We want to add a driverless pallet stacker to the range: laser-guided, electric, for small factories and warehouses that can't change their floors or racking. Our dealers will sell and service it, so a fitter with hand tools and catalogue spares has to keep it running. Reckon on 200 a year. It's a middle-priced truck: cost matters, but not ahead of uptime. We're a steel fabricating and machining shop, so press dies and hardened mould tools are out at that number, and big castings have to come from a jobbing foundry.

It must carry 1,400 kg at a 600 mm load centre up to 2.5 m, 1,000 kg up to 3.5 m and 700 kg above that. The forks should reach 3.9 m, in a minute or less. It also has to pass doors with 2.45 m clear, and put a pallet on a 1.3 m conveyor under a low ceiling without growing taller than it travels. Pallets are 1,000 by 1,200, open at the bottom, with 100 mm openings. Keep it within 1.05 m wide and 2.4 m long in its parking bay, and 1,200 kg without load, because some customers run on upper floors.

It works indoors on smooth, level concrete at 1.3 m/s or better, loaded. A shift is eight hours on 24 V, travelling about half the time with ten lifts an hour, and then it puts itself on charge. People walk in the same aisles, so it has to satisfy ISO 3691-4. When it gets lost, someone on foot must be able to drive it home by hand.

The designer's answer:

I take x across the truck, y toward the fork tips and z up. The worst case for strength is 1,400 kg at 600 mm: 13.7 kN, and 8.2 kN·m at the fork heel. The worst case for tipping is 700 kg at full height.

**Standing on the floor inside 1.05 m**

A counterbalanced truck carries its load some 850 mm ahead of the front axle. With its own mass centre 800 mm behind that axle it needs about 1,490 kg just to balance, so the 1,200 kg limit rules it out. Legs outside the pallet need 1,000 + 2 × 80 = 1,160 mm, which is too wide. The pallets are open below, so the legs go under the forks: 80 by 55 bars at x = ±250, inside hollow forks 180 wide with their top at 90 mm.

The load centre then sits at y = 1,315, only 10 mm behind the load wheels' pivots at 1,325, so nearly all the payload rests there. With the truck's share I reckon 8.5 kN a side. Two 80 by 60 polyurethane wheels on a rocker share that, and cross floor joints better than one would. The deck has a window over them. Axles pressed into both rockers and the bearings would need a press for every worn wheel, and loose ones would turn and wear their holes. So the ground axles are pressed into one rocker only. The wheels and the other rocker slide on them, and the wheel housing, 0.5 mm away, keeps that rocker on. A sleeve on each axle holds the wheel's two bearings apart.

At the other end a central drive would need two castors, and its 236 mm slewing ring would run into the tiller's bearing. I put the drive at x = -200 and one castor at x = 262, which leaves room above the castor for an oil tank 272 mm wide. The castor sits under four 2 mm shims, taken out as the drive tyre wears.

**Under the door and up to the beam**

My mast stages need about 520 mm more length than stroke. A two-stage mast reaching 3.9 m needs a 1,905 mm stroke, so it stands about 2.6 m tall when lowered and won't pass the door. Three stages with 1,400 mm strokes stand 2,105 mm high. A central ram with chains at 2:1 first lifts the carriage 1,450 mm inside the lowered mast. Two side rams then raise the middle stage, and chains raise the inner one with it. Total lift is 1,450 + 2 × 1,400 = 4,250 mm.

One pump feeds all three rams, so pressure has to set their order. I estimate the carriage at 120 kg, the inner mast at 100 and the middle at 110. The 60 mm free ram needs 2 × 1,520 × 9.81 / 2,827 mm² = 105 bar. The two 40 mm side rams need (2 × 1,620 + 110) × 9.81 / 2,513 mm² = 131 bar. With friction I expect about 116 and 148, under the relief valve's 170, so the free ram always goes first. At 7.6 l/min the carriage rises at 90 and then 101 mm/s: 44 s in all. The rams take 5.6 litres from a 7.6 litre tank.

The rams are plungers with every seal in a screwed gland. The piston only guides, so plain drawn tube serves as barrel. A check valve holds the load, and burst valves sit at the rams.

The carriage's rollers stand 399 mm apart. Load and forks put up to 13 kN on each, and over 25.5 mm of tread that is a contact pressure of about 700 MPa. S355 rail first yields at about 635, so the tracks will bed in. That buys a rail we can saw, drill and weld, but its life stays open: it has to be worked out, and a harder rail steel chosen if it falls short. I pick each roller from five grades to suit its rail.

Each fork is two 20 mm bars, blade and shank cut in one piece. At the heel they are 67 mm deep: 8.2 kN·m over four bars of 14,960 mm³ gives 138 MPa before the deck helps. Two plates close each shank into a box, which carries the outer bar's share across to the cheek.

**Driving and steering**

Loaded, the truck weighs 2,430 kg. At 2 % rolling resistance it needs 477 N, or 55 N·m at the 230 mm wheel. A 1.5 kW motor through 24:1 gives 105 N·m and 1.5 m/s. The 16 N m brake gives 3.3 kN at the tread, but with about 400 kg on that tyre, grip ends near 2 kN. The truck then slows at 0.8 m/s² and needs some 1.4 m to stop, and the scanner fields must allow for that and for the way covered before the brake bites.

Turning the wheel on the spot takes roughly 0.8 × 4 kN × 19 mm = 60 N·m. The steering motor gives 115 through its 50:1 head and an 18-to-100-tooth mesh. A second pinion on the same ring turns a separate safety encoder. Since a servo steers anyway, the tiller steers by wire and stays still in automatic work. Its arm is cast aluminium, and a gas spring raises it.

**Seeing, stopping and feeding the moving parts**

A cabinet on the floor would add its 295 mm depth to the length: 2,443 mm, too long. It hangs on the mast instead, with the navigation lidar on its roof. The lidar's window starts at 2,145 mm, above the lowered mast, so it can look back over the forks while travelling. A raised mast blocks part of that view.

Two safety scanners sit at the bumper's corners, 26 mm or more behind the face of a rubber sensing edge. Three force-guided relays cut the drives by two separate channels and the main contactor by a third.

The free ram's hose runs over a 160 mm pulley on the middle mast. The fork cable shares the chain sheaves in a groove of its own, and a sprung tensioner with 30 mm of travel starts each of its two runs. Supply and bus leads climb the right side of the mast, the stop circuit's outputs the left. Sprung brushes under the right side ride up on a floor plate for charging, and a contactor keeps them dead until the truck has docked.

**What 200 a year allows**

Chassis, mast stages, carriage, bumper and cabinet shell are laser-cut or sawn steel, welded, with critical holes drilled or reamed in jigs. The doubly curved skirt would need a press die, so it is sand-cast iron with a 7 mm wall. Hood and battery lid are vacuum-formed ABS. The tiller's covers are moulded in aluminium tools, which asks for draft and even walls. Motors, gearbox, bearings, wheels, chains, pump, battery and most controls are bought.

The mast nests from the inside out: carriage into inner, inner into middle, middle into outer, with stop blocks screwed in behind each. It bolts to the chassis with eight M16 screws. The drive module is built on its own 25 mm plate, slides in from the front and is held by four M12 screws, so a dealer can swap it whole once tiller, hood, skirt, bumper and pump unit are off.

**Check against the brief**

- Loads: missed until the truck has passed its tipping test; met on oil pressure, 148 bar against 170, and on static stress, while the rail tracks bed in. The legs govern: at the rear bulkhead 8.5 kN × 820 mm / 40,333 mm³ = 173 MPa, against a yield of 335 in S355 that thick. Fatigue at their welds, at the fork heels and in the rail tracks isn't shown and has to be worked out. The mast is slim and will sway, so the controller stops the lift at 110 % of the load chart. With 700 kg at the top I estimate tipping at under 5° sideways: to be tested. That test, sway included, must be run with 1,000 kg too and set the height at which the controller stops each; if that is below 3.9 m for 700 kg or 3.5 m for 1,000, the chassis needs side stabilisers, which cost width and mass.
- Fork height: met, 4,340 mm, in 44 s by calculation.
- Door: met, 2,190 mm over the lidar.
- Low ceiling: met, forks at 1,540 mm before the mast grows.
- Pallet openings: met, 90 mm, with 10 to spare.
- Width: met, 938 mm from bumper to charging box.
- Length: met, 2,148 mm with the tiller up. Lowered for hand driving, it reaches well past the bumper.
- Mass: about 1,030 kg estimated, to be weighed.
- Speed: met by calculation, 1.5 m/s, but only bumper first, where the scanners look.
- Eight hours: I count 0.8 kWh for electronics, 2.9 for travel and 1.3 for lifts of 1.4 m on average, against 5.4 in the battery. That is tight, and to be tested. Aged to 80 % the battery holds 4.3, and the shift is missed: it needs a larger one, or a charge in mid-shift.
- Charging by itself: docking to be tested. Customers can't change their floors, so how the floor plate stays put without bolts has to be worked out.
- Dealer's fitter: met in part. Load wheels slide off their axles by hand once their bogie is out, and spare wheels come with their bearings fitted, spare axles with their rocker. Mast rollers mean taking the mast apart. For them I see no cheap cure: can your dealers strip a mast?
- ISO 3691-4: missed when travelling forks first, the rest to be assessed. Forks first there are only photoelectric sensors at the tips, so speed that way must be set low. A third safety scanner must watch that way; where it can see past a carried pallet has to be worked out.
- Hand driving: met. Beyond about 84° of swivel the half-lowered handle would touch the body's top corner and could trap a hand there, so the turntable stops the swivel at 60°. Half lowered, the handle's nearest end is 368 mm out from the swivel and 188 to the side, which puts it at y = -80 - 368 × cos 60° + 188 × sin 60° = -101, over 100 mm in front of that corner. Steering by wire turns the 60° into the wheel's full 90°.
- Smooth floor: needed, since the wheel housings clear it by only 18 mm.
- Cost: not costed.

The model that follows has neither side stabilisers nor the third scanner. Tipping, forks-first travel and the fatigue sums hold up its release.

design.py (build123d, millimetres) builds the pieces and their assembly, and ends with product, the parts list, where each made piece names the folder of its shop programs. Its other words: bodies: what moves as one, the first standing still; joins: how the copies of a body hold; joints: a tree, each at 0 in the pose drawn; stops: copies that meet at the end of a range; loops: pins that close a linkage; couples: gears, screws, belts and cables; followers: pushed along until they touch; rolls: how it runs on the floor; springs: their two ends; cables: drawn only; order: each copy with the way it comes from, and how far; show: about six seconds of the product at work; along: threaded on before the wire is fixed; carries: the load of its use; yearly: how many are made in a year; spec: the ratings, loads, sizes and flows of such a product; drives: what moves each axis; tools: tool points with their payload; unit: two parts of one bought reducer or screw. Part 1 of 6:

FILE: design.py
"""Laser-guided pallet stacker, 1400 kg, three-stage mast with full free lift. x across, y toward the fork tips, z up."""

import functools
import math
from bisect import bisect
from collections import defaultdict
from contextlib import contextmanager
from itertools import accumulate, cycle

from build123d import *


# ---- Chassis
CLEAR = 35  # ground clearance
SEAM, REAR_WALL = 145, 505  # front face of the front bulkhead, mast face of the rear one
FRONT_T, REAR_T, WALL_T, CHEEK_T, PANEL_T = 8, 12, 8, 10, 3  # plates
BAY_HALF, DRIVE_HALF, WALL_X = 398, 376, 330
BAY_TOP, SIDE_TOP, PANEL_END = 815, 862, 538
PANEL_KNEE, PANEL_LEAN = 795, 20
CHEEK_FRONT, CHEEK_X = -43, DRIVE_HALF - CHEEK_T
LEG_X, LEG_W, LEG_H, LEG_TOP, LEG_FROM, LEG_TO = 250, 80, 55, 78, 200, 1228.5
LEG_TIE_T, LEG_TIE_H = 25, 45
BOGIE_Y, TANDEM, LOAD_WHEEL_D, LOAD_WHEEL_W, ROCKER_T, ROCKER_L, ROCKER_H = 1325, 100, 80, 60, 8, 190, 40
WHEEL_CHEEK_T, NOSE_Y = 15, 2 * BOGIE_Y - LEG_TO
CASTOR, CASTOR_H, CASTOR_D, CASTOR_TRAIL, CASTOR_SHIM, CASTOR_SHIMS = (262, 35), 150, 115, 35, 2, 4
CASTOR_BOLTS = [(CASTOR[0] + x, CASTOR[1] + y) for x in (-40, 40) for y in (-30, 30)]
SKIRT_WALL, SKIRT_BOTTOM, SKIRT_TOP, COLLAR_T, COLLAR_R = 7, 102, 341, 7, 58
SKIRT_BOLT_X, SKIRT_BOLT_Z, SKIRT_BOSS_T, SKIRT_LUG_T = 351, (122, 150), 12, 12  # behind the bumper
BUMPER_BOLTS = [(11 + 38 * i, z) for i in range(3) for z in (90, 137)]
HOOD_HALF, HOOD_WALL, HOOD_BOTTOM, LID_WALL = CHEEK_X - 1, 2.7, 249, 3
HOOD_STEP, CHEEK_ROUND = 490, 3  # below the step the hood laps over the cheeks' rounded edges; above it they show
CHEEK_BROW = [(62, SIDE_TOP, 60), (CHEEK_FRONT, 555, 1500)]  # y, z, radius
TOP_CUP, TOP_CUP_SEAT, SHELF_CUP, SHELF_CUP_SEAT, CUP_D = (313, 99), 850, (151, -106), 308, 22
DISCONNECT, PANEL_Z, PANEL_TILT, GAUGE_X, KEY_X, SOCKET_X = (232, 108), 775, 12, -120, 100, 185

# ---- Drive unit
STEER, WHEEL_D, WHEEL_W = (-200, 35), 230, 75
GEAR_Z, GEAR_W, MODULE, RING_TEETH, PINION_TEETH, BACKLASH = 258, 18, 2.5, 100, 18, 0.15
SLEW_Z, SLEW_H, SLEW_BORE, SLEW_RACE, SLEW_D = GEAR_Z + GEAR_W, 22, 130, 184, 236
CARRIER_Z, CARRIER_T = SLEW_Z + SLEW_H + 2, 25
DECK = CARRIER_Z + CARRIER_T
MESH, MESH_ANGLE = MODULE * (RING_TEETH + PINION_TEETH) / 2, 20
FLANGE_Z, FLANGE_T, MOTOR_D, MOTOR_TOP = SLEW_Z + SLEW_H, 14, 132, 520
COUNTER_X, HELICAL_RATIO, BEVEL_RATIO = -72, 4, 6
LEDGE_W, LEDGE_H, LEDGE_FROM, CARRIER_BOLT_Y = 30, 25, -25, (5, 110)

# ---- Tiller: its own frame has x across, y along the arm and z toward the driver, from the casting's parting
SWIVEL_Y, PITCH_Z, LEAN, PITCH_BACK, PITCH_RANGE = -80, 392, 6, -26, 80
FOOT_END, FOOT_NOTCH, NECK, HORN_TIP, GRIP_Y, HEAD_TOP, KEYPAD_Z = -30, -12, 575, (175, 650), 695, 724, -52
SLOT_END, SLOT_FLOOR, SLOT_R, BUSH_FLANGE = 44, 9.5, 7.5, 1
YOKE_X, YOKE_T, TURNTABLE_Z, TURNTABLE_T, SWIVEL_BEARING_Z = 10, 12, DECK + 2, 15, 250
SLOT_HALF = YOKE_X + YOKE_T + BUSH_FLANGE + 0.4  # the arm bears sideways on the flanges of its bushes
YOKE_R, YOKE_FOOT, PITCH_SENSOR_T = 33, (10, 38), 4.5
SHAFT_FLAT = 9  # from the axis of a 20 mm shaft to the flat that turns its encoder's hub
SWIVEL_STOP_R, SWIVEL_STOP_D, SWIVEL_STOP_DEPTH = 43.5, 12, 15
SWIVEL_RANGE = 60  # either way; beyond about 84 the half-lowered handle would touch the body's top corner
STOP_PIN_R, SPRING_EYE, SPRING_TOP = 20, (-20.5, -13.5), (190, 8)
HEAD_HALF, BUTTERFLY_W, THROTTLE_RANGE, PAD_HALF, PAD_TRAVEL = 36, 26, 30, 35, 3
PAD_PIN, PAD_PIN_D, PAD_EAR_X, PAD_SWING, PLUNGER_TOP = (746, -28), 4, 23.5, 4, 730  # the pin lies beyond where the driver meets the pad, so that it trips at every pitch
PAD_BACK, PAD_FRONT, PAD_H, PAD_LEAN, PAD_WALL, PAD_PIN_L = -44, 38, 30, 20, 2.5, 65
GRIP_CORE_INSET, GRIP_CORE_END, SHAFT_SOCKET, CLAMP_T = 3.8, 86, 20, 4
SHELL_WALL, SHELL_FLOOR, BOSS_D, TAPPING_HOLE = 3, 4, 6, 2.3  # mouldings

# ---- Mast
CHANNEL_D, CHANNEL_W, CHANNEL_T, STAGE_STEP, MAST_Y = 100, 40, 12, 44, 600
OUTER_X = 312  # outside of the web
MIDDLE_X, INNER_X, CARRIAGE_X = (OUTER_X - STAGE_STEP * k for k in (1, 2, 3))
MAST_BACK, MAST_FRONT, FLANGE_X = MAST_Y - CHANNEL_D / 2, MAST_Y + CHANNEL_D / 2, OUTER_X - CHANNEL_W / 2
FOOT_T, TIE_T, HEAD_T, INNER_HEAD_T, HEAD_BACK, HEAD_OPENING = 25, 12, 25, 15, 440, 512
RIB_T, RIB_H, GUSSET_H, INNER_TIE_T, FOOT_TIE_H = 8, 90, 70, 8, 110
RIB_SNIPE, RIB_NOSE = 30, 6  # the head's rib runs out at this angle to a nose that its weld covers
ADJUSTER_L, MAST_ADJUST, FREE_ADJUST = 140, 90, 73  # the adjusters' height over their plates with new chains of 155 and 83 pitches: 79 and 62 of take-up
UNION_L, UNION_ADJUST = 100, 36  # the hose's anchor goes 30 down and 20 up, and is set to stretch the hose by 1 %
TENSION_SPRING, TENSION_TRAVEL = dict(wire=1.5, outer=17, active_coils=22, free_length=115, fitted_length=80), 30  # 19 to 35 N on the fork cable
MAST_Z, OUTER_TOP, MIDDLE_TOP = LEG_TOP + FOOT_T, 2025, 2065
INNER_Z, INNER_TOP = MAST_Z + 2, MIDDLE_TOP + HEAD_T
MAST_STROKE, FREE_LIFT = 1400, 1450
THROAT = CHANNEL_D - 2 * CHANNEL_T  # rolled to 0.5 either way: rollers and shims are picked to suit each rail
ROLLER_D, ROLLER_W, TREAD_W, STUB_COLLAR, PAD_SHIM = THROAT - 0.4, 24, 26.5, 4, 1
STOP_W, STOP_H, STOP_SHIM = 25, 30, 0.5
STOP_L = THROAT - 2 * STOP_SHIM
MIDDLE_ROLLERS = (155, OUTER_TOP - STOP_H - ROLLER_D / 2 - MAST_STROKE)
INNER_ROLLERS = (145, MIDDLE_TOP - STOP_H - ROLLER_D / 2 - MAST_STROKE)
CARRIAGE_ROLLERS = (INNER_Z + STOP_H + ROLLER_D / 2, INNER_TOP - STOP_H - ROLLER_D / 2 - FREE_LIFT)
NIP_GUARD_W, NIP_GUARD_L, NIP_GUARD_T = 25, 205, 5
MOUNT_Z, MOUNT_PITCH, MOUNT_L = (215, 740), 50, 100
OUTER_TIE_Z, MIDDLE_FOOT_Z, INNER_FOOT_Z, INNER_TIE_Z, COLLAR_Z, COLLAR_PLATE_T, STAY_Z = 1800, 128, 185, 890, 910, 20, 1880
CHAIN_X, CHAIN_R, SHEAVE_W, CHAIN_GROOVE, CABLE_GROOVE = 165, 38, 46, 16, 40  # the grooves count from the sheave's face
SHEAVE_D, CHAIN_H, FORK_CABLE_D, BUSH_HOLE = 88, 12, 5, 16  # leaf chain BL446
HEAD_SHEAVE, CROSSHEAD_Z, CROSSHEAD_HALF, CROSSHEAD_W, CROSSHEAD_H = (495, 2018), 1165, 55, 80, 100
KEEPER_R, KEEPER_T, THRUST_WASHER_T = SHEAVE_D / 2 + 3, 3, 2
FREE_CHAIN_X, HEAD_CABLE_X = CROSSHEAD_HALF + 1 + CHAIN_GROOVE, CHAIN_X + CHAIN_GROOVE - CABLE_GROOVE
FORK_CABLE_X = FREE_CHAIN_X + CABLE_GROOVE - CHAIN_GROOVE
HOSE_D, SIDE_HOSE_D, MOVING_RUN, PULLEY_SKEW, PULLEY_TREAD, PULLEY_D, PULLEY_W = 17, 12, (-66, 526), 15, 160, 186, 24
SIDE_RAM_AT, FREE_RAM_Y = (348, 575), 600
BARREL_WALL, PORT_FLAT, PORT_HALF = 5, 2.5, 13
BASE_H, BASE_SPIGOT, PORT_Z, SOCKET_H, THREAD_H, GLAND_HEAD, GLAND_NOSE, PISTON_H = 45, 8, 30, 10, 25, 20, 26, 22
SLEEVE_WALL, SLEEVE_NECK = 8.5, 30  # the neck keeps the weld 40 from the gland's seat, where it draws the bore in by under 0.005
WIPER_H, WIPER_LIP = 5, 2  # the wiper's groove and the lip that keeps it in, ISO 6195 type A
LEAD_IN, ROD_CHAMFER, SEAL_LAND, PILOT_BORE, PILOT_H, CROSSHEAD_SOCKET = 20, 1.5, 17, 20, 5, 35  # the seals slide up lead-ins of 20 degrees
GLAND_H, GLAND_Z = GLAND_NOSE + THREAD_H + GLAND_HEAD, SOCKET_H + SLEEVE_NECK  # the gland's height, and its nose's place in the sleeve
SIDE_RAM = dict(rod=40, bore=50, port=14, way=6.5, foot=MAST_Z, top=2020, tip=MIDDLE_TOP, stroke=MAST_STROKE + 2)
FREE_RAM = dict(rod=60, bore=70, port=18, way=10, foot=INNER_FOOT_Z + FOOT_T, tip=CROSSHEAD_Z + KEEPER_R - CROSSHEAD_H + CROSSHEAD_SOCKET, stroke=FREE_LIFT / 2)
FREE_RAM["top"] = FREE_RAM["foot"] + BASE_H + BASE_SPIGOT + PISTON_H + FREE_RAM["stroke"] + GLAND_H
GUARD_HALF, GUARD_Z, GUARD_T, GUARD_SCREW_Z = 315, (830, 1595), 4, (1035, 1372, 1550)
CABLE_EYE, CABLE_EYE_Z, CABLE_EYE_T, EYE_SLOT = (340, 524), (900, 1200), 6, (44, 30)

# ---- Carriage
HEEL, FORK_L, FORK_W, FORK_TOP, FORK_DECK_T, FORK_BAR_T = 715, 1150, 180, 90, 6, 20
FACE_T, CARRIAGE_BACK, CARRIAGE_TOP, FORK_NOSE_Y, FORK_NOSE_T = 15, 655, 330, 1745, 25
HEEL_R, HEEL_BOTTOM, HEEL_PLATE_T, HEEL_NOTCH_Y = 30, LEG_TOP - LEG_H, 8, 588
WIRE_AT, CONDUIT_D, CONDUIT_WALL, CONDUIT_Y = (-122, 636), 10, 1.5, (800, 1700)

# ---- Cabinet
CABINET_HALF, CABINET_FRONT, CABINET_BACK, CABINET_Z, CABINET_T = 360, 140, 435, (1570, 2025), 2
ROOF, SILL, SHELL_HALF = CABINET_Z[1] - CABINET_T, CABINET_Z[0] + CABINET_T + 1, CABINET_HALF - CABINET_T - 1
CABINET_BOLTS = [(s * FLANGE_X, z) for s in (-1, 1) for z in (1625, 1970)]
BRACKET_T, MOUNTING_T, LOCK_COLLAR_T = 3, 6, 2
SCREEN_Z, BUTTON_Z, BUTTON_PITCH, LOCK_AT = 1737, 1631, 70, (271, 1602)
STOP_AT, SOUNDER_AT, SIDE_SCREW_AT = (216, 1645), (312, 1645), (178, 1830)
LIDAR_Y, LIDAR_POST, LIDAR_PLATE_T, LIDAR_GUARD_T, BEACON_AT, AERIALS = 290, 45, 5, 3, (230, 290), [(-165, 290), (-275, 290)]

# ---- Bumper and charging box
BUMPER_FRONT, BUMPER_R, BUMPER_CORNER, BUMPER_HALF, BUMPER_END, EDGE_W = -283, 1033, 120, 460, 100, 48
BUMPER_Z, BUMPER_T, BUMPER_TOP, BUMPER_SHIM = 56, 6, 165, 2
BUMPER_INSIDE = DRIVE_HALF + BUMPER_SHIM
WALL_FRONT, WALL_R, WALL_HALF, BUMPER_WALL_T, SIDE_KNEE, SIDE_ANGLE, SIDE_RUN = -208, 1200, 307, 4, -60, 33, 136
SCANNER_R, SCANNER_OUT, SCANNER_RUN = 38, 38, 66  # scanner and roof stand 26 or more behind the edge's face, so that it switches and gives before they are met
CHARGE_Y, CHARGE_Z, CHARGE_DEPTH, CHARGE_T, CHARGE_SCREW_Z = (395, 570), (55, 255), 80, 2, (102, 228)

# ---- Sculpted covers: control nets, one row a station across the truck
HOOD_NET = [  # x, then (y, z) from the lower rim over the shelf and the front to the top
    (0, [(-5, 225), (-5, 270), (-5, 305), (-5, 322), (-5, 340), (-5, 385), (-12, 440), (-40, 500), (-36, 620), (-27, 730), (-15, 815), (-4, 866), (36, 871), (100, 875), (165, 879)]),
    (40, [(-13, 225), (-13, 270), (-13, 305), (-13, 322), (-13, 340), (-13, 385), (-20, 440), (-40, 500), (-36, 620), (-26, 730), (-14, 815), (-3, 866), (37, 871), (100, 875), (165, 879)]),
    (68, [(-36, 225), (-36, 270), (-36, 303), (-36, 318), (-36, 335), (-29, 372), (-30, 436), (-39, 505), (-37, 620), (-25, 730), (-12, 815), (-1, 866), (38, 871), (100, 875), (165, 879)]),
    (84, [(-104, 225), (-104, 270), (-104, 300), (-103, 315), (-93, 326), (-37, 342), (-33, 420), (-38, 512), (-38, 620), (-24, 730), (-11, 815), (0, 866), (39, 871), (100, 875), (165, 879)]),
    (104, [(-136, 225), (-136, 270), (-136, 299), (-135, 315), (-119, 322), (-38, 336), (-37, 415), (-39, 518), (-39, 620), (-23, 730), (-9, 815), (2, 866), (41, 871), (100, 875), (165, 879)]),
    (150, [(-129, 225), (-129, 270), (-129, 303), (-128, 319), (-113, 326), (-38, 346), (-39, 420), (-40, 520), (-40, 620), (-19, 730), (-3, 815), (8, 866), (45, 871), (104, 875), (165, 879)]),
    (220, [(-116, 225), (-116, 275), (-116, 317), (-115, 333), (-103, 341), (-39, 364), (-40, 435), (-40, 520), (-39, 620), (-11, 730), (9, 815), (21, 866), (56, 871), (110, 875), (165, 879)]),
    (290, [(-97, 225), (-97, 290), (-97, 345), (-96, 361), (-87, 369), (-38, 390), (-39, 452), (-39, 525), (-37, 620), (-7, 730), (18, 815), (33, 866), (66, 872), (114, 877), (165, 882)]),
    (335, [(-80, 225), (-80, 305), (-79, 372), (-78, 388), (-71, 396), (-38, 412), (-38, 470), (-37, 530), (-31, 620), (-3, 730), (24, 815), (41, 866), (72, 872), (118, 877), (165, 882)]),
    (362, [(-59, 225), (-59, 320), (-57, 396), (-56, 412), (-53, 421), (-43, 436), (-39, 485), (-33, 535), (-20, 620), (9, 730), (35, 813), (54, 858), (82, 866), (122, 870), (165, 874)]),
    (392, [(-36, 225), (-36, 330), (-36, 420), (-36, 436), (-36, 447), (-36, 468), (-35, 498), (-20, 540), (16, 615), (46, 720), (70, 795), (86, 828), (106, 836), (135, 840), (165, 844)])]
SKIRT_PLAN = [(0, -149), (90, -142), (157, -132), (220, -120), (290, -101), (340, -82), (372, -60), (386, -20)]  # x, y at its widest
SKIRT_TUCK = [(85, 22), (142, 9), (198, 1), (250, 0), (300, 1), (355, 2)]  # z, and how far it falls back there
SKIRT_EDGE = [(0, SKIRT_TOP), (88, SKIRT_TOP, 6), (94, 310, 20), (158, 247, 60), (300, 247, 200), (DRIVE_HALF + 4, 256)]  # x, z
LID_ACROSS = [(0, 0, 0), (150, 0, 0), (235, 0, 0), (262, 0, 0), (285, 1, 0), (325, 1, 0), (346, 1, 0), (360, 1, 3), (365, 1, 30), (370, 1, 75)]  # x, share of the shoulder's rise, drop
LID_ALONG = [(144, 795, 805, 0), (148, 840, 850, 0), (152, 868, 876, 0), (166, 868, 879, 0), (200, 856, 879, 1), (265, 849, 874, 2), (390, 842, 862, 7),
             (460, 838, 852, 12), (480, 836, 848, 13), (494, 832, 844, 14), (498, 812, 822, 14), (502, 785, 795, 14)]  # y, tray, shoulder, widening
ARM_ROWS = [  # y, half width, back, front
    (-33, 44, -43, 13), (-18, 46, -53, 15), (0, 47, -57, 16), (22, 46, -50, 18), (50, 39, -31, 20), (80, 37, -22, 22),
    (230, 36, -12, 31), (390, 38, -8, 37), (470, 42, -15, 37), (520, 48, -25, 35), (578, 48, -28, 29)]
ARM_ROOM = [  # the cored way for gas spring and cable
    (-40, 21, -28, 6), (0, 21, -36, 7), (22, 21, -34, 8), (50, 24, -23, 13), (80, 28, -16, 16), (230, 29, -6, 24),
    (390, 31, -3, 30), (470, 30, -8, 29), (515, 20, -12, 22), (548, 10, -12, 14), (585, 9, -12, 13)]
HORN_ROWS = [  # x, y, heading, half width, half depth
    (26, 520, 36, 30, 21), (55, 540, 30, 29, 21), (85, 554, 20, 25, 20), (115, 564, 20, 22, 19), (141, 578, 38, 20, 18),
    (161, 599, 58, 18, 17), (172, 624, 78, 16, 16), (*HORN_TIP, 90, 15, 16), (HORN_TIP[0], HORN_TIP[1] + 3, 90, 15, 16)]
GRIP_ROWS = [(HORN_TIP[0], HORN_TIP[1] - 3, 90, 15, 16), (175, 658, 94, 15, 16), (172, 671, 112, 15, 16), (163, 682, 142, 15, 16), (149, 689, 164, 15, 16),
             (130, 692, 175, 16, 16), (100, 694, 177, 17, 17), (HEAD_HALF + BUTTERFLY_W - 2, GRIP_Y, 180, 17, 17)]
HEAD_ROWS = [(490, 49, -24, 41), (520, 52, -29, 39.3), (550, 52.3, -31, 36.6), (NECK, 52, -34, 33.6), (594, 45, -45, 30), (617, 37.5, -58, 27.5), (650, HEAD_HALF, -66, 26),
             (690, HEAD_HALF, -67, 25), (745, HEAD_HALF - 1, -60, 23.5)]
APRON = [(0, 524), (19, 524, 20), (30, 556, 40), (45, NECK + 1)]  # the head reaches down over the front of the arm

PITCHES = {3: 0.5, 4: 0.7, 5: 0.8, 6: 1, 8: 1.25, 10: 1.5, 12: 1.75, 16: 2}  # ISO 261 coarse
CLINCH = {5: (6.4, 8.7, 2), 6: (8.75, 11, 4)}  # self-clinching nuts: hole, body, height
PRESS, SLIP = -0.03, 0.03  # reamed holes for ground pins
X, Y, Z = Vector(1, 0, 0), Vector(0, 1, 0), Vector(0, 0, 1)
CUT, KEEP, SIDES = Mode.SUBTRACT, Mode.INTERSECT, (-1, 1)


# ======== Features that the pieces are built from ========

def polar(r, degrees, centre=(0, 0)):
    return centre[0] + r * math.cos(math.radians(degrees)), centre[1] + r * math.sin(math.radians(degrees))


def circle_of(r, angles, centre=(0, 0)):
    return [polar(r, a, centre) for a in angles]


def pair(*spots):
    """Spots left and right of the middle."""
    return [(s * p[0], *p[1:]) for p in spots for s in SIDES]


def grid(a, b, centre=(0, 0)):
    return [(centre[0] + s * a / 2, centre[1] + t * b / 2) for s in SIDES for t in SIDES]


def via(u, v):
    """In an outline: the way to the next corner is an arc through this point."""
    return u, v, None


def symmetric(half):
    """A whole outline from its right half."""
    return [p for p in half if p[0]] + [(-p[0], *p[1:]) for p in reversed(half) if p[0]]


def rectangle(u0, u1, v0, v1, r=0):
    return [(u0, v0, r), (u1, v0, r), (u1, v1, r), (u0, v1, r)]


def slot(w, h, centre=(0, 0)):
    return rectangle(centre[0] - w / 2, centre[0] + w / 2, centre[1] - h / 2, centre[1] + h / 2, min(w, h) / 2 - 1)


def outline(corners):
    """A face from corners (u, v) or (u, v, radius), and arcs given by via()."""
    points, marks = [Vector(c[0], c[1]) for c in corners], []
    for k, (p, corner) in enumerate(zip(points, corners)):
        r = corner[2] if len(corner) > 2 else 0
        if not r:
            marks.append((p, r is None))
            continue
        a, b = (points[k - 1] - p).normalized(), (points[(k + 1) % len(points)] - p).normalized()
        half = math.acos(a.dot(b)) / 2
        marks += [(p + a * (r / math.tan(half)), False), (p + (a + b).normalized() * (r / math.sin(half) - r), True), (p + b * (r / math.tan(half)), False)]
    edges = []
    for k, (p, middle) in enumerate(marks):
        q, curved = marks[(k + 1) % len(marks)]
        if middle:
            edges.append(Edge.make_three_point_arc(marks[k - 1][0], p, q))
        elif not curved and (q - p).length > 1e-6:
            edges.append(Edge.make_line(p, q))
    return Face(Wire(edges))


def prism(corners, depth, plane=Plane.XY, mode=Mode.ADD):
    extrude(plane * outline(corners), depth, dir=plane.z_dir, mode=mode)


def block(x0, x1, y0, y1, z0, z1, r=0, mode=Mode.ADD):
    prism(rectangle(min(x0, x1), max(x0, x1), min(y0, y1), max(y0, y1), r), z1 - z0, Plane.XY.offset(z0), mode)


def tapered(corners, depth, plane, draft, grow=0):
    """A prism that narrows by draft degrees from plane on; its outline is first enlarged by grow."""
    wire = outline(corners).outer_wire()
    face = Face(wire.offset_2d(grow) if grow else wire)
    solid = Solid.extrude_taper(face, face.normal_at() * depth, draft)
    return plane * (solid if solid.center().Z > 0 else solid.mirror(Plane.XY))


def rod(d, start, way, length, mode=Mode.ADD):
    add(Solid.make_cylinder(d / 2, length, Plane(start, z_dir=way)), mode=mode)


def turned(profile, start=(0, 0, 0), way=Z, mode=Mode.ADD):
    """Revolves corners (diameter, height) or (diameter, height, radius) about the line from start along way."""
    section = Plane.XZ * outline([(p[0] / 2, *p[1:]) for p in profile])
    add(Plane(start, z_dir=way) * Solid.revolve(section, 360, Axis.Z), mode=mode)


def bores(d, spots):
    """Round cut-outs through a plate."""
    with Locations(*[tuple(p) for p in spots]):
        Hole(d / 2)


def on_top(spots, z):
    return [(*p, z) for p in spots]


def front(y):
    """The plane at y whose u is x and whose v is z; it looks toward the tiller end."""
    return Plane.XZ.offset(-y)


JIG = []  # the holes that the pieces built so far take in the drill jig


def drilled(d, spots, way, depth, tap=False, ream=False, blind=False, sink=0, pitch=None):
    """Holes from spots along way. depth is that of the thread, or of the full diameter; sink is a countersink's mouth."""
    pitch = pitch or PITCHES.get(d, 0)
    core = round(d - pitch + 0.01, 1) if tap else d
    deep = depth + 3 * pitch * (tap and blind)
    profile = [(0, 0), *([(sink, 0), (d, (sink - d) / 2)] if sink else [(d, 0)]), (d, depth)]
    profile += [(core, depth), (core, deep)] * (tap and blind) + [(0, deep + 0.3 * core * blind)]
    for spot in spots:
        turned(profile, spot, way, CUT)
        JIG.append(dict(at=Vector(spot), way=Vector(way), d=d, core=core, depth=depth, deep=deep, tap=tap, ream=ream, blind=blind, sink=sink, pitch=pitch))


def holes(d, spots, t, **how):
    """Drilled holes through a plate that lies on z = 0."""
    drilled(d, on_top(spots, t), -Z, t, **how)


def ring(outside, inside, z0, z1, chamfer=0):
    c = chamfer
    return [(inside, z0), (outside - 2 * c, z0), (outside, z0 + c), (outside, z1 - c), (outside - 2 * c, z1), (inside, z1)]


def hexagon(flats):
    return circle_of(flats / math.sqrt(3), range(0, 360, 60))


def folded(line, t, r):
    """The section of a sheet t thick that lies left of line, bent with inside radius r."""
    points = [Vector(*p) for p in line]
    ways = [(b - a).normalized() for a, b in zip(points, points[1:])]
    near, far = [], []
    for p, a, b in zip(points, ways[:1] + ways, ways + ways[-1:]):
        turn, q = a.cross(b).Z, p + Z.cross(a + b) * (t / (1 + a.dot(b)))
        near.append((p.X, p.Y, 0 if abs(turn) < 1e-9 else r + t * (turn > 0)))
        far.append((q.X, q.Y, 0 if abs(turn) < 1e-9 else r + t * (turn < 0)))
    return near + far[::-1]


def gear_outline(teeth):
    """Involute teeth of 20 degrees, a tooth on +y."""
    pitch_r = MODULE * teeth / 2
    base, root, tip = pitch_r * math.cos(math.radians(20)), pitch_r - 1.25 * MODULE, pitch_r + MODULE
    roll = lambda r: math.tan(a := math.acos(base / max(r, base))) - a
    half = lambda r: math.degrees((math.pi * MODULE / 2 - BACKLASH) / (2 * pitch_r) + roll(pitch_r) - roll(r))
    low = max(base, root + 0.3 * MODULE)
    flank = [(root, half(low) + math.degrees(0.12 * MODULE / root), 0), (low, half(low), 0)]
    flank += [(r, half(r), None if k % 2 else 0) for k in range(1, 5) for r in [low + (tip - low) * (k / 4) ** 1.5]]
    tooth = [(r, -a, kind) for r, a, kind in flank] + flank[::-1]
    return [(*polar(r, 90 + a + 360 * k / teeth), kind) for k in range(teeth) for r, a, kind in tooth]


def smooth(points, steps):
    """Points on the cubic B-spline of a control polygon."""
    p = [points[0] * 2 - points[1], *points, points[-1] * 2 - points[-2]]
    blend = lambda k, t: (p[k] * (1 - t) ** 3 + p[k + 1] * (3 * t ** 3 - 6 * t * t + 4) + p[k + 2] * (3 * t * (1 + t - t * t) + 1) + p[k + 3] * t ** 3) / 6
    return [blend(k, i / steps) for k in range(len(points) - 1) for i in range(steps)] + [points[-1]]


def skin(half_net, inward, depth, steps=3):
    """All that lies behind a sculpted face, which is set back by depth. The net is mirrored about x = 0."""
    net = [[Vector(-p.X, p.Y, p.Z) for p in row] for row in half_net[:0:-1]] + half_net
    fine = [smooth(list(column), steps) for column in zip(*[smooth(row, steps) for row in net])]
    last_i, last_j = len(fine) - 1, len(fine[0]) - 1
    normals = [[(fine[min(i + 1, last_i)][j] - fine[max(i - 1, 0)][j]).cross(fine[i][min(j + 1, last_j)] - fine[i][max(j - 1, 0)]).normalized() for j in range(last_j + 1)] for i in range(last_i + 1)]
    depth = math.copysign(1, normals[last_i // 2][last_j // 2].dot(inward)) * depth
    rows = [Edge.make_spline([p + n * depth for p, n in zip(row, normal)], parameters=list(range(last_j + 1))) for row, normal in zip(fine, normals)]
    return Solid.extrude(Shell.make_loft([Wire([e]) for e in rows]).face(), inward * 400)


def section(y0, y1, z0, z1, n, draft=0):
    """An outline across X, y0 to y1 wide at z = 0 and z0 to z1 high. n: 2 an ellipse, 6 nearly square."""
    y, half, edges = (y0 + y1) / 2, (y1 - y0) / 2, []
    for high in (z1, z0):
        lean = math.tan(math.radians(draft)) * abs(high)
        turns = [k * math.pi / 400 for k in range(401)]
        rise = [abs(math.sin(t)) ** (2 / n) if 0 < k < 400 else 0 for k, t in enumerate(turns)]
        fine = [Vector(0, y + (half - lean * r) * math.copysign(abs(math.cos(t)) ** (2 / n), math.cos(t)), high * r) for t, r in zip(turns, rise)]
        run = [0, *accumulate((b - a).length for a, b in zip(fine, fine[1:]))]
        spots = [(bisect(run, s := run[-1] * k / 16) - 1, s) for k in range(1, 16)]
        points = [fine[0], *(fine[i] + (fine[i + 1] - fine[i]) * ((s - run[i]) / (run[i + 1] - run[i])) for i, s in spots), fine[-1]]
        ways = [Vector(0, -lean, way * high).normalized() * (run[-1] / 16) for way in (1, -1)]
        edges.append(Edge.make_spline(points, ways, parameters=list(range(17)), scale=False))
    return Wire(edges)


def even(rows, count):
    """Rows at even steps, on curves that pass through the given ones and never overshoot them."""
    steps = [math.dist(a, b) for a, b in zip(rows, rows[1:])]
    rates = [[(v - u) / h for u, v in zip(a, b)] for a, b, h in zip(rows, rows[1:], steps)]
    slopes = [rates[0], *([2 * p * q / (p + q) if p * q > 0 else 0 for p, q in zip(a, b)] for a, b in zip(rates, rates[1:])), rates[-1]]
    out = []
    for i in range(count):
        s, k = i * sum(steps) / (count - 1), 0
        while k < len(steps) - 1 and s > steps[k]:
            s, k = s - steps[k], k + 1
        t, h = s / steps[k], steps[k]
        out.append([(1 + 2 * t) * (1 - t) ** 2 * a + t * (1 - t) ** 2 * h * p + t * t * (3 - 2 * t) * b + t * t * (t - 1) * h * q for a, b, p, q in zip(rows[k], rows[k + 1], slopes[k], slopes[k + 1])])
    return out


def stem(rows, n, draft=0, count=36, inset=0):
    """A smooth solid along y through rows (y, half width, back, front)."""
    return Solid.make_loft([Pos(0, y, 0) * Rot(0, 0, 90) * section(inset - w, w - inset, z0 + inset, z1 - inset, n, draft) for y, w, z0, z1 in even(rows, count)])


def limb(rows, n, draft=0, count=16, inset=0):
    """A smooth solid along a path in the xy plane through rows (x, y, heading, half width, half depth)."""
    return Solid.make_loft([Pos(x, y, 0) * Rot(0, 0, a) * section(inset - w, w - inset, inset - h, h - inset, n, draft) for x, y, a, w, h in even(rows, count)])


# ======== Chassis: one weldment, MAG. Plates lie on z = 0; their u and v are the truck's own coordinates ========

BULKHEAD_HALF, BAY_FROM, BAY_TO = BAY_HALF - PANEL_T, SEAM + FRONT_T, REAR_WALL - REAR_T
HEAT_PLATE, HEAT_PLATE_T = (-336, 164, 572, 808), 8
HEAT_PLATE_SCREWS = [(x, z) for x in (HEAT_PLATE[0] + 9, -50) for z in (HEAT_PLATE[2] + 11, HEAT_PLATE[3] - 11)] + [(HEAT_PLATE[1] - 9, 738)]
PUMP_AT, PUMP_Z = (281, 82), 536
PUMP_BOLTS = [(PUMP_AT[0] + s * 30, PUMP_Z) for s in SIDES]
DISCONNECT_Z, HORN_AT = 785, (25, 470)
DISCONNECT_SCREWS = [(DISCONNECT[0] + s * 33, DISCONNECT_Z) for s in SIDES]
BATTERY_WAY, SIDE_WAY, PORT_WAY, MAST_WAY, CHARGE_WAY = (190, 690), (352.5, 575), (SIDE_RAM_AT[0] + 5, MAST_Z + PORT_Z), (364, 620), (455, 235)  # cable and hose ways
HARNESS_HOLE, HOSE_WAY, SIDE_SLOT = (354, 760), (345, 665), (24, 60)  # each way passes the swivel nut of its hose
BATTERY_SCREWS = pair((220, 680))
MOUNT_BOLTS = [(s * FLANGE_X, z + k * MOUNT_PITCH / 2) for s in SIDES for z in MOUNT_Z for k in SIDES]
CHARGE_SCREWS, CONTACT_SCREWS = [(CHARGE_Y[0] - 13, z) for z in CHARGE_SCREW_Z], [(425, 150), (520, 150)]
LEDGE_X, AXLE_Z = CHEEK_X - LEDGE_W / 2, LOAD_WHEEL_D / 2


def make_front_bulkhead():
    top = symmetric([(BULKHEAD_HALF, CLEAR), (BULKHEAD_HALF, PANEL_KNEE - 2), (374, 851), (CHEEK_X + 3, 851), (CHEEK_X + 3, BAY_TOP)])
    arch = [(STEER[0] - 90, CLEAR), (STEER[0] - 90, CARRIER_Z + 6, 20), (STEER[0] + 90, CARRIER_Z + 6, 20), (STEER[0] + 90, CLEAR)]  # the drive unit swings through it
    with BuildPart() as plate:
        prism(top + arch, FRONT_T)
        bores(44, [BATTERY_WAY])
        bores(36, [HOSE_WAY])
        for spot in pair(SIDE_WAY):
            prism(slot(*SIDE_SLOT, spot), FRONT_T, mode=CUT)
        bores(11, PUMP_BOLTS)
        bores(18, pair(HARNESS_HOLE))
        holes(6, [*HEAT_PLATE_SCREWS, *DISCONNECT_SCREWS, (HORN_AT[0], HORN_AT[1] + 45)], FRONT_T, tap=True)
    return plate.part


def make_rear_bulkhead():
    a, b = LEG_X - LEG_W / 2 - 0.3, LEG_X + LEG_W / 2 + 0.3
    with BuildPart() as plate:
        prism(symmetric([(a, CLEAR), (a, LEG_TOP), (b, LEG_TOP), (b, CLEAR), (BULKHEAD_HALF, CLEAR), (BULKHEAD_HALF, PANEL_KNEE - 2), (387, BAY_TOP)]), REAR_T)
        bores(17.5, MOUNT_BOLTS)
        bores(36, pair(PORT_WAY))
        bores(48, pair(MAST_WAY))
        holes(10, BATTERY_SCREWS, REAR_T, tap=True)
    return plate.part


def make_bay_wall():
    with BuildPart() as plate:
        prism(rectangle(BAY_FROM, BAY_TO, CLEAR, BAY_TOP), WALL_T)
        prism(rectangle(BAY_FROM + 80, BAY_TO - 80, 560, 740, 40), WALL_T, mode=CUT)
        prism(slot(20, 50, (BAY_TO, PORT_WAY[1])), WALL_T, mode=CUT)
        prism(slot(100, 50, (BAY_FROM, HOSE_WAY[1])), WALL_T, mode=CUT)
    return plate.part


def make_bay_floor():
    with BuildPart() as plate:
        prism(rectangle(-WALL_X, WALL_X, LEG_FROM - LEG_TIE_T, BAY_TO), WALL_T)
        bores(20, [(0, (LEG_FROM + BAY_TO) / 2)])  # drain
    return plate.part


def side_panel(side):
    lean, rise = math.radians(PANEL_LEAN), 80
    slant = Plane((BAY_HALF, 0, PANEL_KNEE), Y, (math.cos(lean), 0, math.sin(lean)))
    up = lambda z: (z - PANEL_KNEE) / math.cos(lean)
    with BuildPart() as panel:
        prism(folded([(BAY_HALF, CLEAR), (BAY_HALF, PANEL_KNEE), (BAY_HALF - rise * math.sin(lean), PANEL_KNEE + rise * math.cos(lean))], PANEL_T, 4), PANEL_END - SEAM, front(PANEL_END))
        prism([(SEAM, up(SIDE_TOP)), via(340, up(852)), (PANEL_END, up(820)), (PANEL_END, rise + 5), (SEAM, rise + 5)], 10, slant.offset(-7), CUT)
        rod(12, (BULKHEAD_HALF, 236, 105), X, PANEL_T, CUT)
        if side > 0:
            rod(26, (BULKHEAD_HALF, *CHARGE_WAY), X, PANEL_T, CUT)
            for spot in CHARGE_SCREWS + CONTACT_SCREWS:
                rod(CLINCH[6][0], (BULKHEAD_HALF, *spot), X, PANEL_T, CUT)
        else:
            mirror(about=Plane.YZ, mode=Mode.REPLACE)
    return panel.part


def make_right_side_panel():
    return side_panel(1)


def make_left_side_panel():
    return side_panel(-1)


def make_drive_cheek():
    with BuildPart() as plate:
        prism([(CHEEK_FRONT, CLEAR), (SEAM, CLEAR), (SEAM, SIDE_TOP), *CHEEK_BROW], CHEEK_T)
        fillet([e for e in plate.edges().filter_by(Plane.XY) if e.center().X < SEAM - 1 and e.center().Y > CLEAR + 1], CHEEK_ROUND)
        bores(22, [(90, 697), (84, 180)])  # lifting and lashing eyes
        holes(10, BUMPER_BOLTS, CHEEK_T, tap=True)
    return plate.part


def make_ledge():
    with BuildPart() as bar:
        block(-LEDGE_W / 2, LEDGE_W / 2, LEDGE_FROM, SEAM, 0, LEDGE_H)
        holes(12, [(0, y) for y in CARRIER_BOLT_Y], LEDGE_H, tap=True)
    return bar.part


def make_castor_bracket():
    with BuildPart() as plate:
        prism([(CASTOR[0] - 58, CASTOR[1] - 48, 10), (CHEEK_X, CASTOR[1] - 48), (CHEEK_X, SEAM), (CASTOR[0] - 58, SEAM)], 15)
        holes(10, CASTOR_BOLTS, 15, tap=True)
    return plate.part


def make_castor_shim():
    with BuildPart() as plate:  # one is taken out for every 2 mm that the drive tyre wears, so that the tyre keeps its load
        prism(rectangle(CASTOR[0] - 53, CASTOR[0] + 53, CASTOR[1] - 43, CASTOR[1] + 43, 10), CASTOR_SHIM)
        bores(11.5, CASTOR_BOLTS)
    return plate.part


def make_skirt_lug():
    with BuildPart() as plate:
        prism(rectangle(SKIRT_BOLT_X - CHEEK_X + 2, CHEEK_X - SKIRT_BOLT_X, SKIRT_BOLT_Z[0] - 14, SKIRT_BOLT_Z[1] + 14), SKIRT_LUG_T)
        holes(8, [(0, z) for z in SKIRT_BOLT_Z], SKIRT_LUG_T, tap=True)
    return plate.part


def make_hood_lug():
    with BuildPart() as plate:
        prism([(-15, -14, 6), (CHEEK_X - TOP_CUP[0], -14), (CHEEK_X - TOP_CUP[0], 14), (-15, 14, 6)], 8)
        holes(6, [(0, 0)], 8, tap=True)
    return plate.part


def make_leg():
    with BuildPart() as bar:
        block(-LEG_W / 2, LEG_W / 2, 0, LEG_TO - LEG_FROM, -LEG_H / 2, LEG_H / 2)
    return bar.part


def make_leg_tie():
    with BuildPart() as bar:  # takes the legs' tails into the bay walls
        block(-WALL_X, WALL_X, -LEG_TIE_T, 0, -LEG_TIE_H, 0)
    return bar.part


def make_wheel_cheek():
    with BuildPart() as plate:
        prism([(LEG_TO - 34, LEG_TOP - LEG_H), (LEG_TO + 10, 18, 20), (1365, 18, 30), (NOSE_Y, LEG_TOP - 25), (NOSE_Y, LEG_TOP), (LEG_TO - 34, LEG_TOP)], WHEEL_CHEEK_T)
        holes(16 + SLIP, [(BOGIE_Y, AXLE_Z)], WHEEL_CHEEK_T, ream=True)
    return plate.part


def make_leg_nose():
    half = LEG_W / 2 + WHEEL_CHEEK_T
    with BuildPart() as plate:
        prism(symmetric([(half, 0), (half, 32, 30)]), 25)
    return plate.part


def rocker_plate(fit):
    with BuildPart() as plate:  # its ends meet the leg, which limits the bogie's swing
        prism(rectangle(-ROCKER_L / 2, ROCKER_L / 2, -ROCKER_H / 2, ROCKER_H / 2), ROCKER_T)
        holes(20 + fit, pair((TANDEM / 2, 0)), ROCKER_T, ream=True)
        holes(16 + SLIP, [(0, 0)], ROCKER_T, ream=True)
    return plate.part


def make_rocker():
    return rocker_plate(PRESS)


def make_loose_rocker():
    return rocker_plate(SLIP)  # it comes off by hand, and the wheels after it


def pin_profile(d, grip, groove, width):
    """A pin of ground bar with a ring groove beyond each end of its grip."""
    end = grip / 2 + width + 3
    half = [(d, grip / 2), (groove, grip / 2), (groove, grip / 2 + width), (d, grip / 2 + width), (d, end - 1), (d - 2, end), (0, end)]
    return [(p[0], -p[1]) for p in half[::-1]] + half


AXLE_L = LOAD_WHEEL_W + 3 + 2 * ROCKER_T  # flush with the rockers
BOGIE_GRIP = LEG_W + 2 * WHEEL_CHEEK_T + 1
BOGIE_PIN = pin_profile(16, BOGIE_GRIP, 12, 1.5)


def lathe_piece(profile):
    with BuildPart() as piece:
        turned(profile)
    return piece.part


def make_bogie_pin():
    return lathe_piece(BOGIE_PIN)


def make_wheel_axle():
    return make_dowel(20, AXLE_L)  # ground bar, pressed into one rocker; the bearings and the loose rocker slide on it


# ======== Skirt, hood and battery lid ========

@functools.cache
def hood_skin(depth):
    return skin([[Vector(x, y, z) for y, z in row] for x, row in HOOD_NET], Y, depth)


@functools.cache
def skirt_skin(depth):
    return skin([[Vector(x, y + back * (1 - 0.6 * x / DRIVE_HALF), z) for z, back in SKIRT_TUCK] for x, y in SKIRT_PLAN], Y, depth)


@functools.cache
def lid_skin(depth):
    return skin([[Vector(x + wide * x / LID_ACROSS[-1][0], y, tray + share * (shoulder - tray) - drop) for y, tray, shoulder, wide in LID_ALONG] for x, share, drop in LID_ACROSS], -Z, depth)


HOOD_NOTCH = symmetric([(92, SKIRT_TOP + 4, 8), (98, 312, 20), (160, 250, 58), (300, 250, 200), (DRIVE_HALF + 4, 259), (DRIVE_HALF + 4, 200)])
HOOD_SIDE = [(DRIVE_HALF, HOOD_STEP), (HOOD_HALF, HOOD_STEP, 9.5), (HOOD_HALF, 900)]
SKIRT_SCREWS = pair(*[(SKIRT_BOLT_X, CHEEK_FRONT - SKIRT_BOSS_T, z) for z in SKIRT_BOLT_Z])
BEZEL = [(0.5, 696), (205, 706, 60), (244, 760, 80), (261, 838, 20), (0.5, 846)]
BEZEL_FIELD, BEZEL_RIM = [(-20, 703), (200, 714, 52), (236, 762, 72), (251, 830, 12), (-20, 838)], 1.5  # inside the raised rim
KEY_WINDOW = [(48, 712, 10), (196, 718, 40), (230, 766, 60), (243, 826, 12), (48, 830, 10)]
GAUGE_WINDOW = rectangle(GAUGE_X - 40, GAUGE_X + 40, PANEL_Z - 38, PANEL_Z + 42, 39)


def make_hood():
    with BuildPart() as hood:
        prism(symmetric([(DRIVE_HALF, HOOD_BOTTOM), *HOOD_SIDE]), SEAM + 159, front(SEAM - 1))
        add(hood_skin(0), mode=KEEP)
        add(hood_skin(HOOD_WALL), mode=CUT)
        for window in (HOOD_NOTCH, KEY_WINDOW, GAUGE_WINDOW):
            prism(window, 260, front(80), CUT)
        drilled(CUP_D, on_top(pair(TOP_CUP), 885), -Z, 25)
        drilled(CUP_D, on_top(pair(SHELF_CUP), 350), -Z, 40)
        drilled(CUP_D, [(*DISCONNECT, 885)], -Z, 25)
    return hood.part


def make_battery_lid():
    with BuildPart() as lid:
        block(-BAY_HALF, BAY_HALF, SEAM - 5, REAR_WALL, BAY_TOP, 900)
        add(lid_skin(0), mode=KEEP)
        add(lid_skin(LID_WALL), mode=CUT)
    return lid.part


def skirt_edge(back=CHEEK_FRONT):
    """The skirt's rim as a solid that widens toward the parting, for draft."""
    def rim(y):
        less = (CHEEK_FRONT - y) * math.tan(math.radians(1.5))
        half = [(min(x, DRIVE_HALF) - less * (x > 0), z - less, *r) for x, z, *r in SKIRT_EDGE] + [(DRIVE_HALF - less, SKIRT_BOTTOM + less)]
        return (front(y) * outline(symmetric(half))).outer_wire()
    return Solid.make_loft([rim(-160), rim(back)], ruled=True)


def skirt_room():
    """The hollow behind the skirt's wall, less the collar round the tiller and the two end bosses."""
    with BuildPart() as solids:
        prism([(-100, -170), (100, -170), (100, SWIVEL_Y - 18), (80, SWIVEL_Y, 5), (COLLAR_R, SWIVEL_Y), via(0, SWIVEL_Y - COLLAR_R), (-COLLAR_R, SWIVEL_Y), (-80, SWIVEL_Y, 5), (-100, SWIVEL_Y - 18)],
              20, Plane.XY.offset(SKIRT_TOP - COLLAR_T - 1))
        for s in SIDES:
            prism(rectangle(s * (SKIRT_BOLT_X - 19), s * 400, SKIRT_BOTTOM - 20, SKIRT_BOLT_Z[1] + 20, 10), 100, front(-20))
    return skirt_skin(SKIRT_WALL).cut(*solids.solids())


def skirt_pockets():
    """For the screws' heads, cast with draft."""
    return [Solid.make_cone(8.5, 10, 40, Plane(spot, z_dir=-Y)) for spot in SKIRT_SCREWS]


def make_skirt():
    with BuildPart() as skirt:
        add(skirt_edge())
        add(skirt_skin(0), mode=KEEP)
        add(skirt_room(), mode=CUT)
        add(skirt_pockets(), mode=CUT)
        drilled(10, SKIRT_SCREWS, Y, SKIRT_BOSS_T)
    return skirt.part


PANEL_UP = Vector(0, math.sin(math.radians(PANEL_TILT)), math.cos(math.radians(PANEL_TILT)))
PANEL_OUT = X.cross(PANEL_UP)
KEY_FLOOR, GAUGE_FLOOR, BEZEL_PROUD = Plane((0, 16, PANEL_Z), X, PANEL_OUT), Plane((0, -10, PANEL_Z), X, PANEL_OUT), 2.5
KEY_WELL = [(53, 717, 7), (193, 723, 35), (225, 768, 55), (236, 821, 8), (53, 825, 7)]
GAUGE_WELL = rectangle(GAUGE_X - 36, GAUGE_X + 36, PANEL_Z - 34, PANEL_Z + 38, 35)
WELL_MOUTH = Plane((0, -35, 0), X, Y)


def well(corners, floor, wall=0):
    """A pocket of the dashboard with its draft, and wall larger all round."""
    pocket = tapered([(x, -z, r) for x, z, r in corners], 80, WELL_MOUTH, 1, wall)
    return pocket.split(floor.offset(-wall), Keep.TOP)

def bezel(side, corners, floor, cut_outs, rib=None):
    """A panel bonded on the hood, with a raised rim, and a well that reaches through the hood's window."""
    recess = well(corners, floor).cut(rib) if rib else well(corners, floor)
    with BuildPart() as panel:
        prism([(side * x, *rest) for x, *rest in BEZEL], 160, front(90))
        add(hood_skin(-0.15), mode=CUT)
        add(well(corners, floor, SHELL_WALL))
        add(hood_skin(-BEZEL_PROUD - BEZEL_RIM), mode=KEEP)
        add(tapered([(side * x, -z, *r) for x, z, *r in BEZEL_FIELD], 80, WELL_MOUTH, 1).cut(hood_skin(-BEZEL_PROUD)), mode=CUT)
        add(recess, mode=CUT)
        for x, d in cut_outs:
            rod(d, floor.from_local_coords((x, 0, -SHELL_WALL / 2)) - Y * 10, Y, 20, CUT)
    return panel.part


def make_key_bezel():
    rib = tapered([(139, 700), (143.6, 700), (153.6, 840), (149, 840)], 80, front(45), 0.7)
    return bezel(1, KEY_WELL, KEY_FLOOR, [(KEY_X, 22.5), (SOCKET_X, 22.5)], rib)  # 22 mm panel mounts, IEC 60947-5-1


def make_gauge_bezel():
    return bezel(-1, GAUGE_WELL, GAUGE_FLOOR, [(GAUGE_X, 52.5)])  # 52 mm instrument


def cup(height, slope, drop):
    """A screw's well, bonded in the hood; its flange lies on the hood's slope."""
    rim = Plane((0, 0, height), X, Vector(0, -math.sin(math.radians(slope)), math.cos(math.radians(slope))))
    with BuildPart() as well:
        rod(CUP_D - 0.2, (0, 0, 0), Z, height + 20)
        split(bisect_by=rim, keep=Keep.BOTTOM)
        with BuildSketch(rim):
            Ellipse(14, 14 + drop)
        extrude(amount=1.5)
        rod(CUP_D - 5, (0, 0, 3), Z, height + 20, CUT)
        rod(6.6, (0, 0, 0), Z, 3, CUT)
    return well.part


def make_top_cup():
    return cup(25, 6.5, 0)


def make_shelf_cup():
    return cup(20.7, 19, 1)


# ======== Drive module ========

SLEW_BOLTS = circle_of(107.5, range(0, 360, 60))
UNIT_BOLTS = circle_of(80, (0, 60, 120, 240, 300))  # the first carries the stop sleeve
PINION_AT = polar(MESH, MESH_ANGLE, STEER)
STEER_MOTOR_SCREWS = circle_of(30, range(MESH_ANGLE + 45, 360, 90), PINION_AT)
ANGLE_MESH, ANGLE_ENCODER_D, ANGLE_SCREWS = -10, 36, pair((24, 0))  # a second pinion tells the safety controller the wheel's angle
ANGLE_AT, ANGLE_PINION_Z, ANGLE_PINION_W, ANGLE_BORE, ANGLE_KEY_W = polar(MESH, ANGLE_MESH, STEER), GEAR_Z + 4, 12, 10, 3
SWIVEL_SCREWS = circle_of(38, range(45, 360, 90))
SENSOR_SCREWS = pair((28, 0))
CARRIER_WAY, TONGUE_FROM, STOP_SLEEVE_H = (42, 35), -90, 28
CARRIER_SEATS, PILOT_D, PILOT_DEPTH = {PINION_AT: 40, ANGLE_AT: ANGLE_ENCODER_D, (0, SWIVEL_Y): 60}, SLEW_D + 0.1, 2  # steering motor, angle encoder, swivel housing; slewing bearing
RING_BLANK = [(SLEW_BORE + 1, 0), (MODULE * (RING_TEETH + 2), 0), (MODULE * (RING_TEETH + 2), GEAR_W), (SLEW_BORE + 1, GEAR_W), (SLEW_BORE, GEAR_W - 0.5), (SLEW_BORE, 0.5)]
PINION_W, PINION_BORE, KEY_W = GEAR_W + 2, 20, 6
KEY_TOP, ANGLE_KEY_TOP = PINION_BORE / 2 + 2.8, ANGLE_BORE / 2 + 1.4
PINION_BLANK, ANGLE_BLANK = ([(d + 1, 0), (MODULE * (PINION_TEETH + 2), 0), (MODULE * (PINION_TEETH + 2), w), (d + 1, w), (d, w - 0.5), (d, 0.5)]
                             for d, w in ((PINION_BORE, PINION_W), (ANGLE_BORE, ANGLE_PINION_W)))
STOP_SLEEVE = ring(16, 8.5, 0, STOP_SLEEVE_H, 0.5)


def make_drive_carrier():
    x, y = SHELF_CUP
    rim = [(44, -136, 26), (62, TONGUE_FROM + 2, 10), (x - 12, TONGUE_FROM + 2), (x - 12, y - 11, 5), (x + 12, y - 11, 5), (x + 12, TONGUE_FROM + 2),
           (250, TONGUE_FROM + 2, 40), (CHEEK_X - 5, LEDGE_FROM - 5, 10), (CHEEK_X - 5, SEAM - 5, 6)]
    with BuildPart() as plate:
        prism(symmetric(rim), CARRIER_T)
        bores(SLEW_RACE + 2, [STEER])
        bores(40, [CARRIER_WAY])
        for spot, d in CARRIER_SEATS.items():
            bores(d, [spot])
        rod(PILOT_D, (*STEER, 0), Z, PILOT_DEPTH, CUT)
        for s in SIDES:
            block(s * x - 13, s * x + 13, y - 15, TONGUE_FROM, SHELF_CUP_SEAT - CARRIER_Z, CARRIER_T, mode=CUT)
        holes(13, [(s * LEDGE_X, v) for s in SIDES for v in CARRIER_BOLT_Y], CARRIER_T)
        holes(11, [(STEER[0] + u, STEER[1] + v) for u, v in SLEW_BOLTS], CARRIER_T)
        holes(6.6, STEER_MOTOR_SCREWS, CARRIER_T)
        holes(4, [(ANGLE_AT[0] + u, ANGLE_AT[1] + v) for u, v in ANGLE_SCREWS], CARRIER_T, tap=True)
        drilled(6, [(u, SWIVEL_Y + v, 0) for u, v in SWIVEL_SCREWS], Z, 14, tap=True, blind=True)
        holes(6, pair(SHELF_CUP), SHELF_CUP_SEAT - CARRIER_Z, tap=True)
        drilled(SWIVEL_STOP_D + PRESS, [(0, SWIVEL_Y - SWIVEL_STOP_R, CARRIER_T)], -Z, SWIVEL_STOP_DEPTH, ream=True, blind=True)
    return plate.part


def make_ring_gear():
    with BuildPart() as gear:
        turned(RING_BLANK)
        prism(gear_outline(RING_TEETH), GEAR_W, mode=KEEP)
        holes(9, UNIT_BOLTS, GEAR_W)
    return gear.part


def pinion(blank, wide, key_w, key_top):
    with BuildPart() as gear:
        turned(blank)
        prism(gear_outline(PINION_TEETH), wide, mode=KEEP)
        block(0, key_top, -key_w / 2, key_w / 2, 0, wide, mode=CUT)  # DIN 6885 keyway
    return gear.part


def make_steering_pinion():
    return pinion(PINION_BLANK, PINION_W, KEY_W, KEY_TOP)


def make_encoder_pinion():
    return pinion(ANGLE_BLANK, ANGLE_PINION_W, ANGLE_KEY_W, ANGLE_KEY_TOP)


def make_stop_sleeve():
    return lathe_piece(STOP_SLEEVE)


def make_steering_stop():
    end = 99  # degrees from the sleeve's middle position: it meets the plate 3 degrees past full lock
    with BuildPart() as plate:
        prism([polar(73, end), polar(105, end), polar(122, 124), via(-122, 0), polar(122, -124), polar(105, -end), polar(73, -end), via(-73, 0)], 8)
        bores(11, SLEW_BOLTS[2:5])
    return plate.part


# ======== Tiller ========

TILLER = Pos(0, SWIVEL_Y, PITCH_Z) * Rot(90 - LEAN, 0, 0) * Pos(0, 0, -PITCH_BACK)
PITCH_PIN = (0, PITCH_BACK)  # y, z in the tiller's frame
STOP_PIN = (STOP_PIN_R, PITCH_BACK)
HEAD_SCREWS, KEYPAD_SCREWS, SHELL_SCREWS = pair((28, NECK, -12)), [(0, 623), (0, 713)], [*pair((17, 638)), (-17, 710)]
THROTTLE_SCREWS, THROTTLE_LUG_T, THROTTLE_FLATS = [(17, GRIP_Y + s * 20.5) for s in SIDES], 2.5, 6
PITCH_SENSOR_SCREWS, BUTTERFLY_X = [(26, 0), (26, -16)], HEAD_HALF + 0.4
PAD_RIM, GRIP_END, THROTTLE_HALF = HEAD_TOP + PAD_TRAVEL, BUTTERFLY_X + BUTTERFLY_W + 2, BUTTERFLY_X + SHAFT_SOCKET
BUTTERFLY_SEAT = SHAFT_SOCKET + 2.5
COVER_SCREWS, YOKE_Z = pair((32, 31)), TURNTABLE_Z + TURNTABLE_T
PIVOT_CAP, PIVOT_CAP_D, DOME_H = (55.5, 1, PITCH_Z - YOKE_Z + 8.5), 35, 98
PIN_HOLE = [(0, -4), (PIVOT_CAP_D, -4), (PIVOT_CAP_D, 0), (PIVOT_CAP_D + 6, 0), (PIVOT_CAP_D + 8, 40), (0, 40)]
HOUSING_H, HOUSING_FLANGE, BEARING_SPAN, SEAL_Z = DECK - SWIVEL_BEARING_Z, CARRIER_Z - SWIVEL_BEARING_Z, 64, 69.5  # from the lower bearing's face
SWIVEL_HOUSING = [(48, 0), (63, 0), (64, 0.5), (64, HOUSING_FLANGE - 8), (90, HOUSING_FLANGE - 8), (90, HOUSING_FLANGE), (59.96, HOUSING_FLANGE), (59.96, HOUSING_H - 1), (58, HOUSING_H),
                  (48, HOUSING_H), (46.98, HOUSING_H - 1.5), (46.98, BEARING_SPAN - 12), (42, BEARING_SPAN - 12), (42, 12), (46.98, 12), (46.98, 0.5)]  # seats of two 6005 bearings
SPINDLE = [(13, -20), (19, -20), (20, -19.5), (20, -4), (24, -4), (25.01, -3.5), (25.01, -1.5), (23.9, -1.5), (23.9, -0.2), (25.01, -0.2), (25.01, BEARING_SPAN), (30, BEARING_SPAN),
           (30, BEARING_SPAN + 1), (45, BEARING_SPAN + 1), (46.4, BEARING_SPAN + 2), (46.4, SEAL_Z - 1.65), (42.7, SEAL_Z - 1.65), (42.7, SEAL_Z + 1.65), (46.4, SEAL_Z + 1.65),
           (46.4, HOUSING_H + 2), (31.6, HOUSING_H + 2), (31.6, HOUSING_H + TURNTABLE_T - 2), (13, HOUSING_H + TURNTABLE_T - 2)]
SPINDLE_FLAT = (SPINDLE[0][1], -5)


def in_truck(y, z, x=0):
    """A point of the tiller's frame in the truck's."""
    return (TILLER * Pos(x, y, z)).position


def cut_off(shape, u, way, plane, draft):
    """Ends a shape at u of plane, with draft from the parting at v = 0; way points to the waste."""
    lean = way * 20 * math.tan(math.radians(draft))
    return shape.cut(Solid.extrude(plane * outline([(u, 0), (u - lean, 20), (u + 40 * way, 20), (u + 40 * way, -20), (u - lean, -20)]), plane.z_dir * 65))


def arm_outside():
    """The arm as cast, with stock at the foot and the neck; its two horns run on as the cores of the grips."""
    core = cut_off(limb(GRIP_ROWS, 2.4, 2, inset=GRIP_CORE_INSET), GRIP_CORE_END, -1, front(730), 2)
    horn = cut_off(limb(HORN_ROWS, 2.6, 2), HORN_TIP[1] - 0.8, 1, Plane.YZ.offset(140), 2).fuse(core)
    return stem(ARM_ROWS, 4.5, 2).fuse(horn, horn.mirror(Plane.YZ))


def make_tiller_arm():
    with BuildPart() as arm:
        add(arm_outside())
        add(stem(ARM_ROOM, 4), mode=CUT)
        block(-60, 60, FOOT_END - 10, FOOT_END, -70, 50, mode=CUT)
        block(-60, 60, NECK, NECK + 10, -70, 50, mode=CUT)
        block(-SLOT_HALF, SLOT_HALF, FOOT_END - 20, FOOT_NOTCH, -70, 50, SLOT_R, CUT)
        block(-SLOT_HALF, SLOT_HALF, FOOT_END - 20, SLOT_END, -70, SLOT_FLOOR, SLOT_R, CUT)
        drilled(16 + PRESS, [(-47.5, *PITCH_PIN)], X, 95, ream=True)
        drilled(10 + PRESS, [(-46.5, *STOP_PIN)], X, 93, ream=True)
        drilled(8 + PRESS, [(-36.5, *SPRING_TOP)], X, 73, ream=True)
        drilled(5, HEAD_SCREWS, -Y, 14, tap=True, blind=True)
    return arm.part


def head_form(inset=0, start=HEAD_ROWS[0][0] + 1):
    """The tiller head's outside, set back by inset. Its ends lean in from the parting."""
    lean, top = math.tan(math.radians(0.6)), HEAD_TOP - inset
    side_view = [(start, 0), (start + 45 * lean, 45), (top - 45 * lean, 45), (top, 0), (top + KEYPAD_Z * lean, KEYPAD_Z + inset), (start - KEYPAD_Z * lean, KEYPAD_Z + inset)]
    return stem(HEAD_ROWS, 4.3, 2, 20, inset) & Solid.extrude(Plane.YZ.offset(-60) * outline(side_view), X * 120)
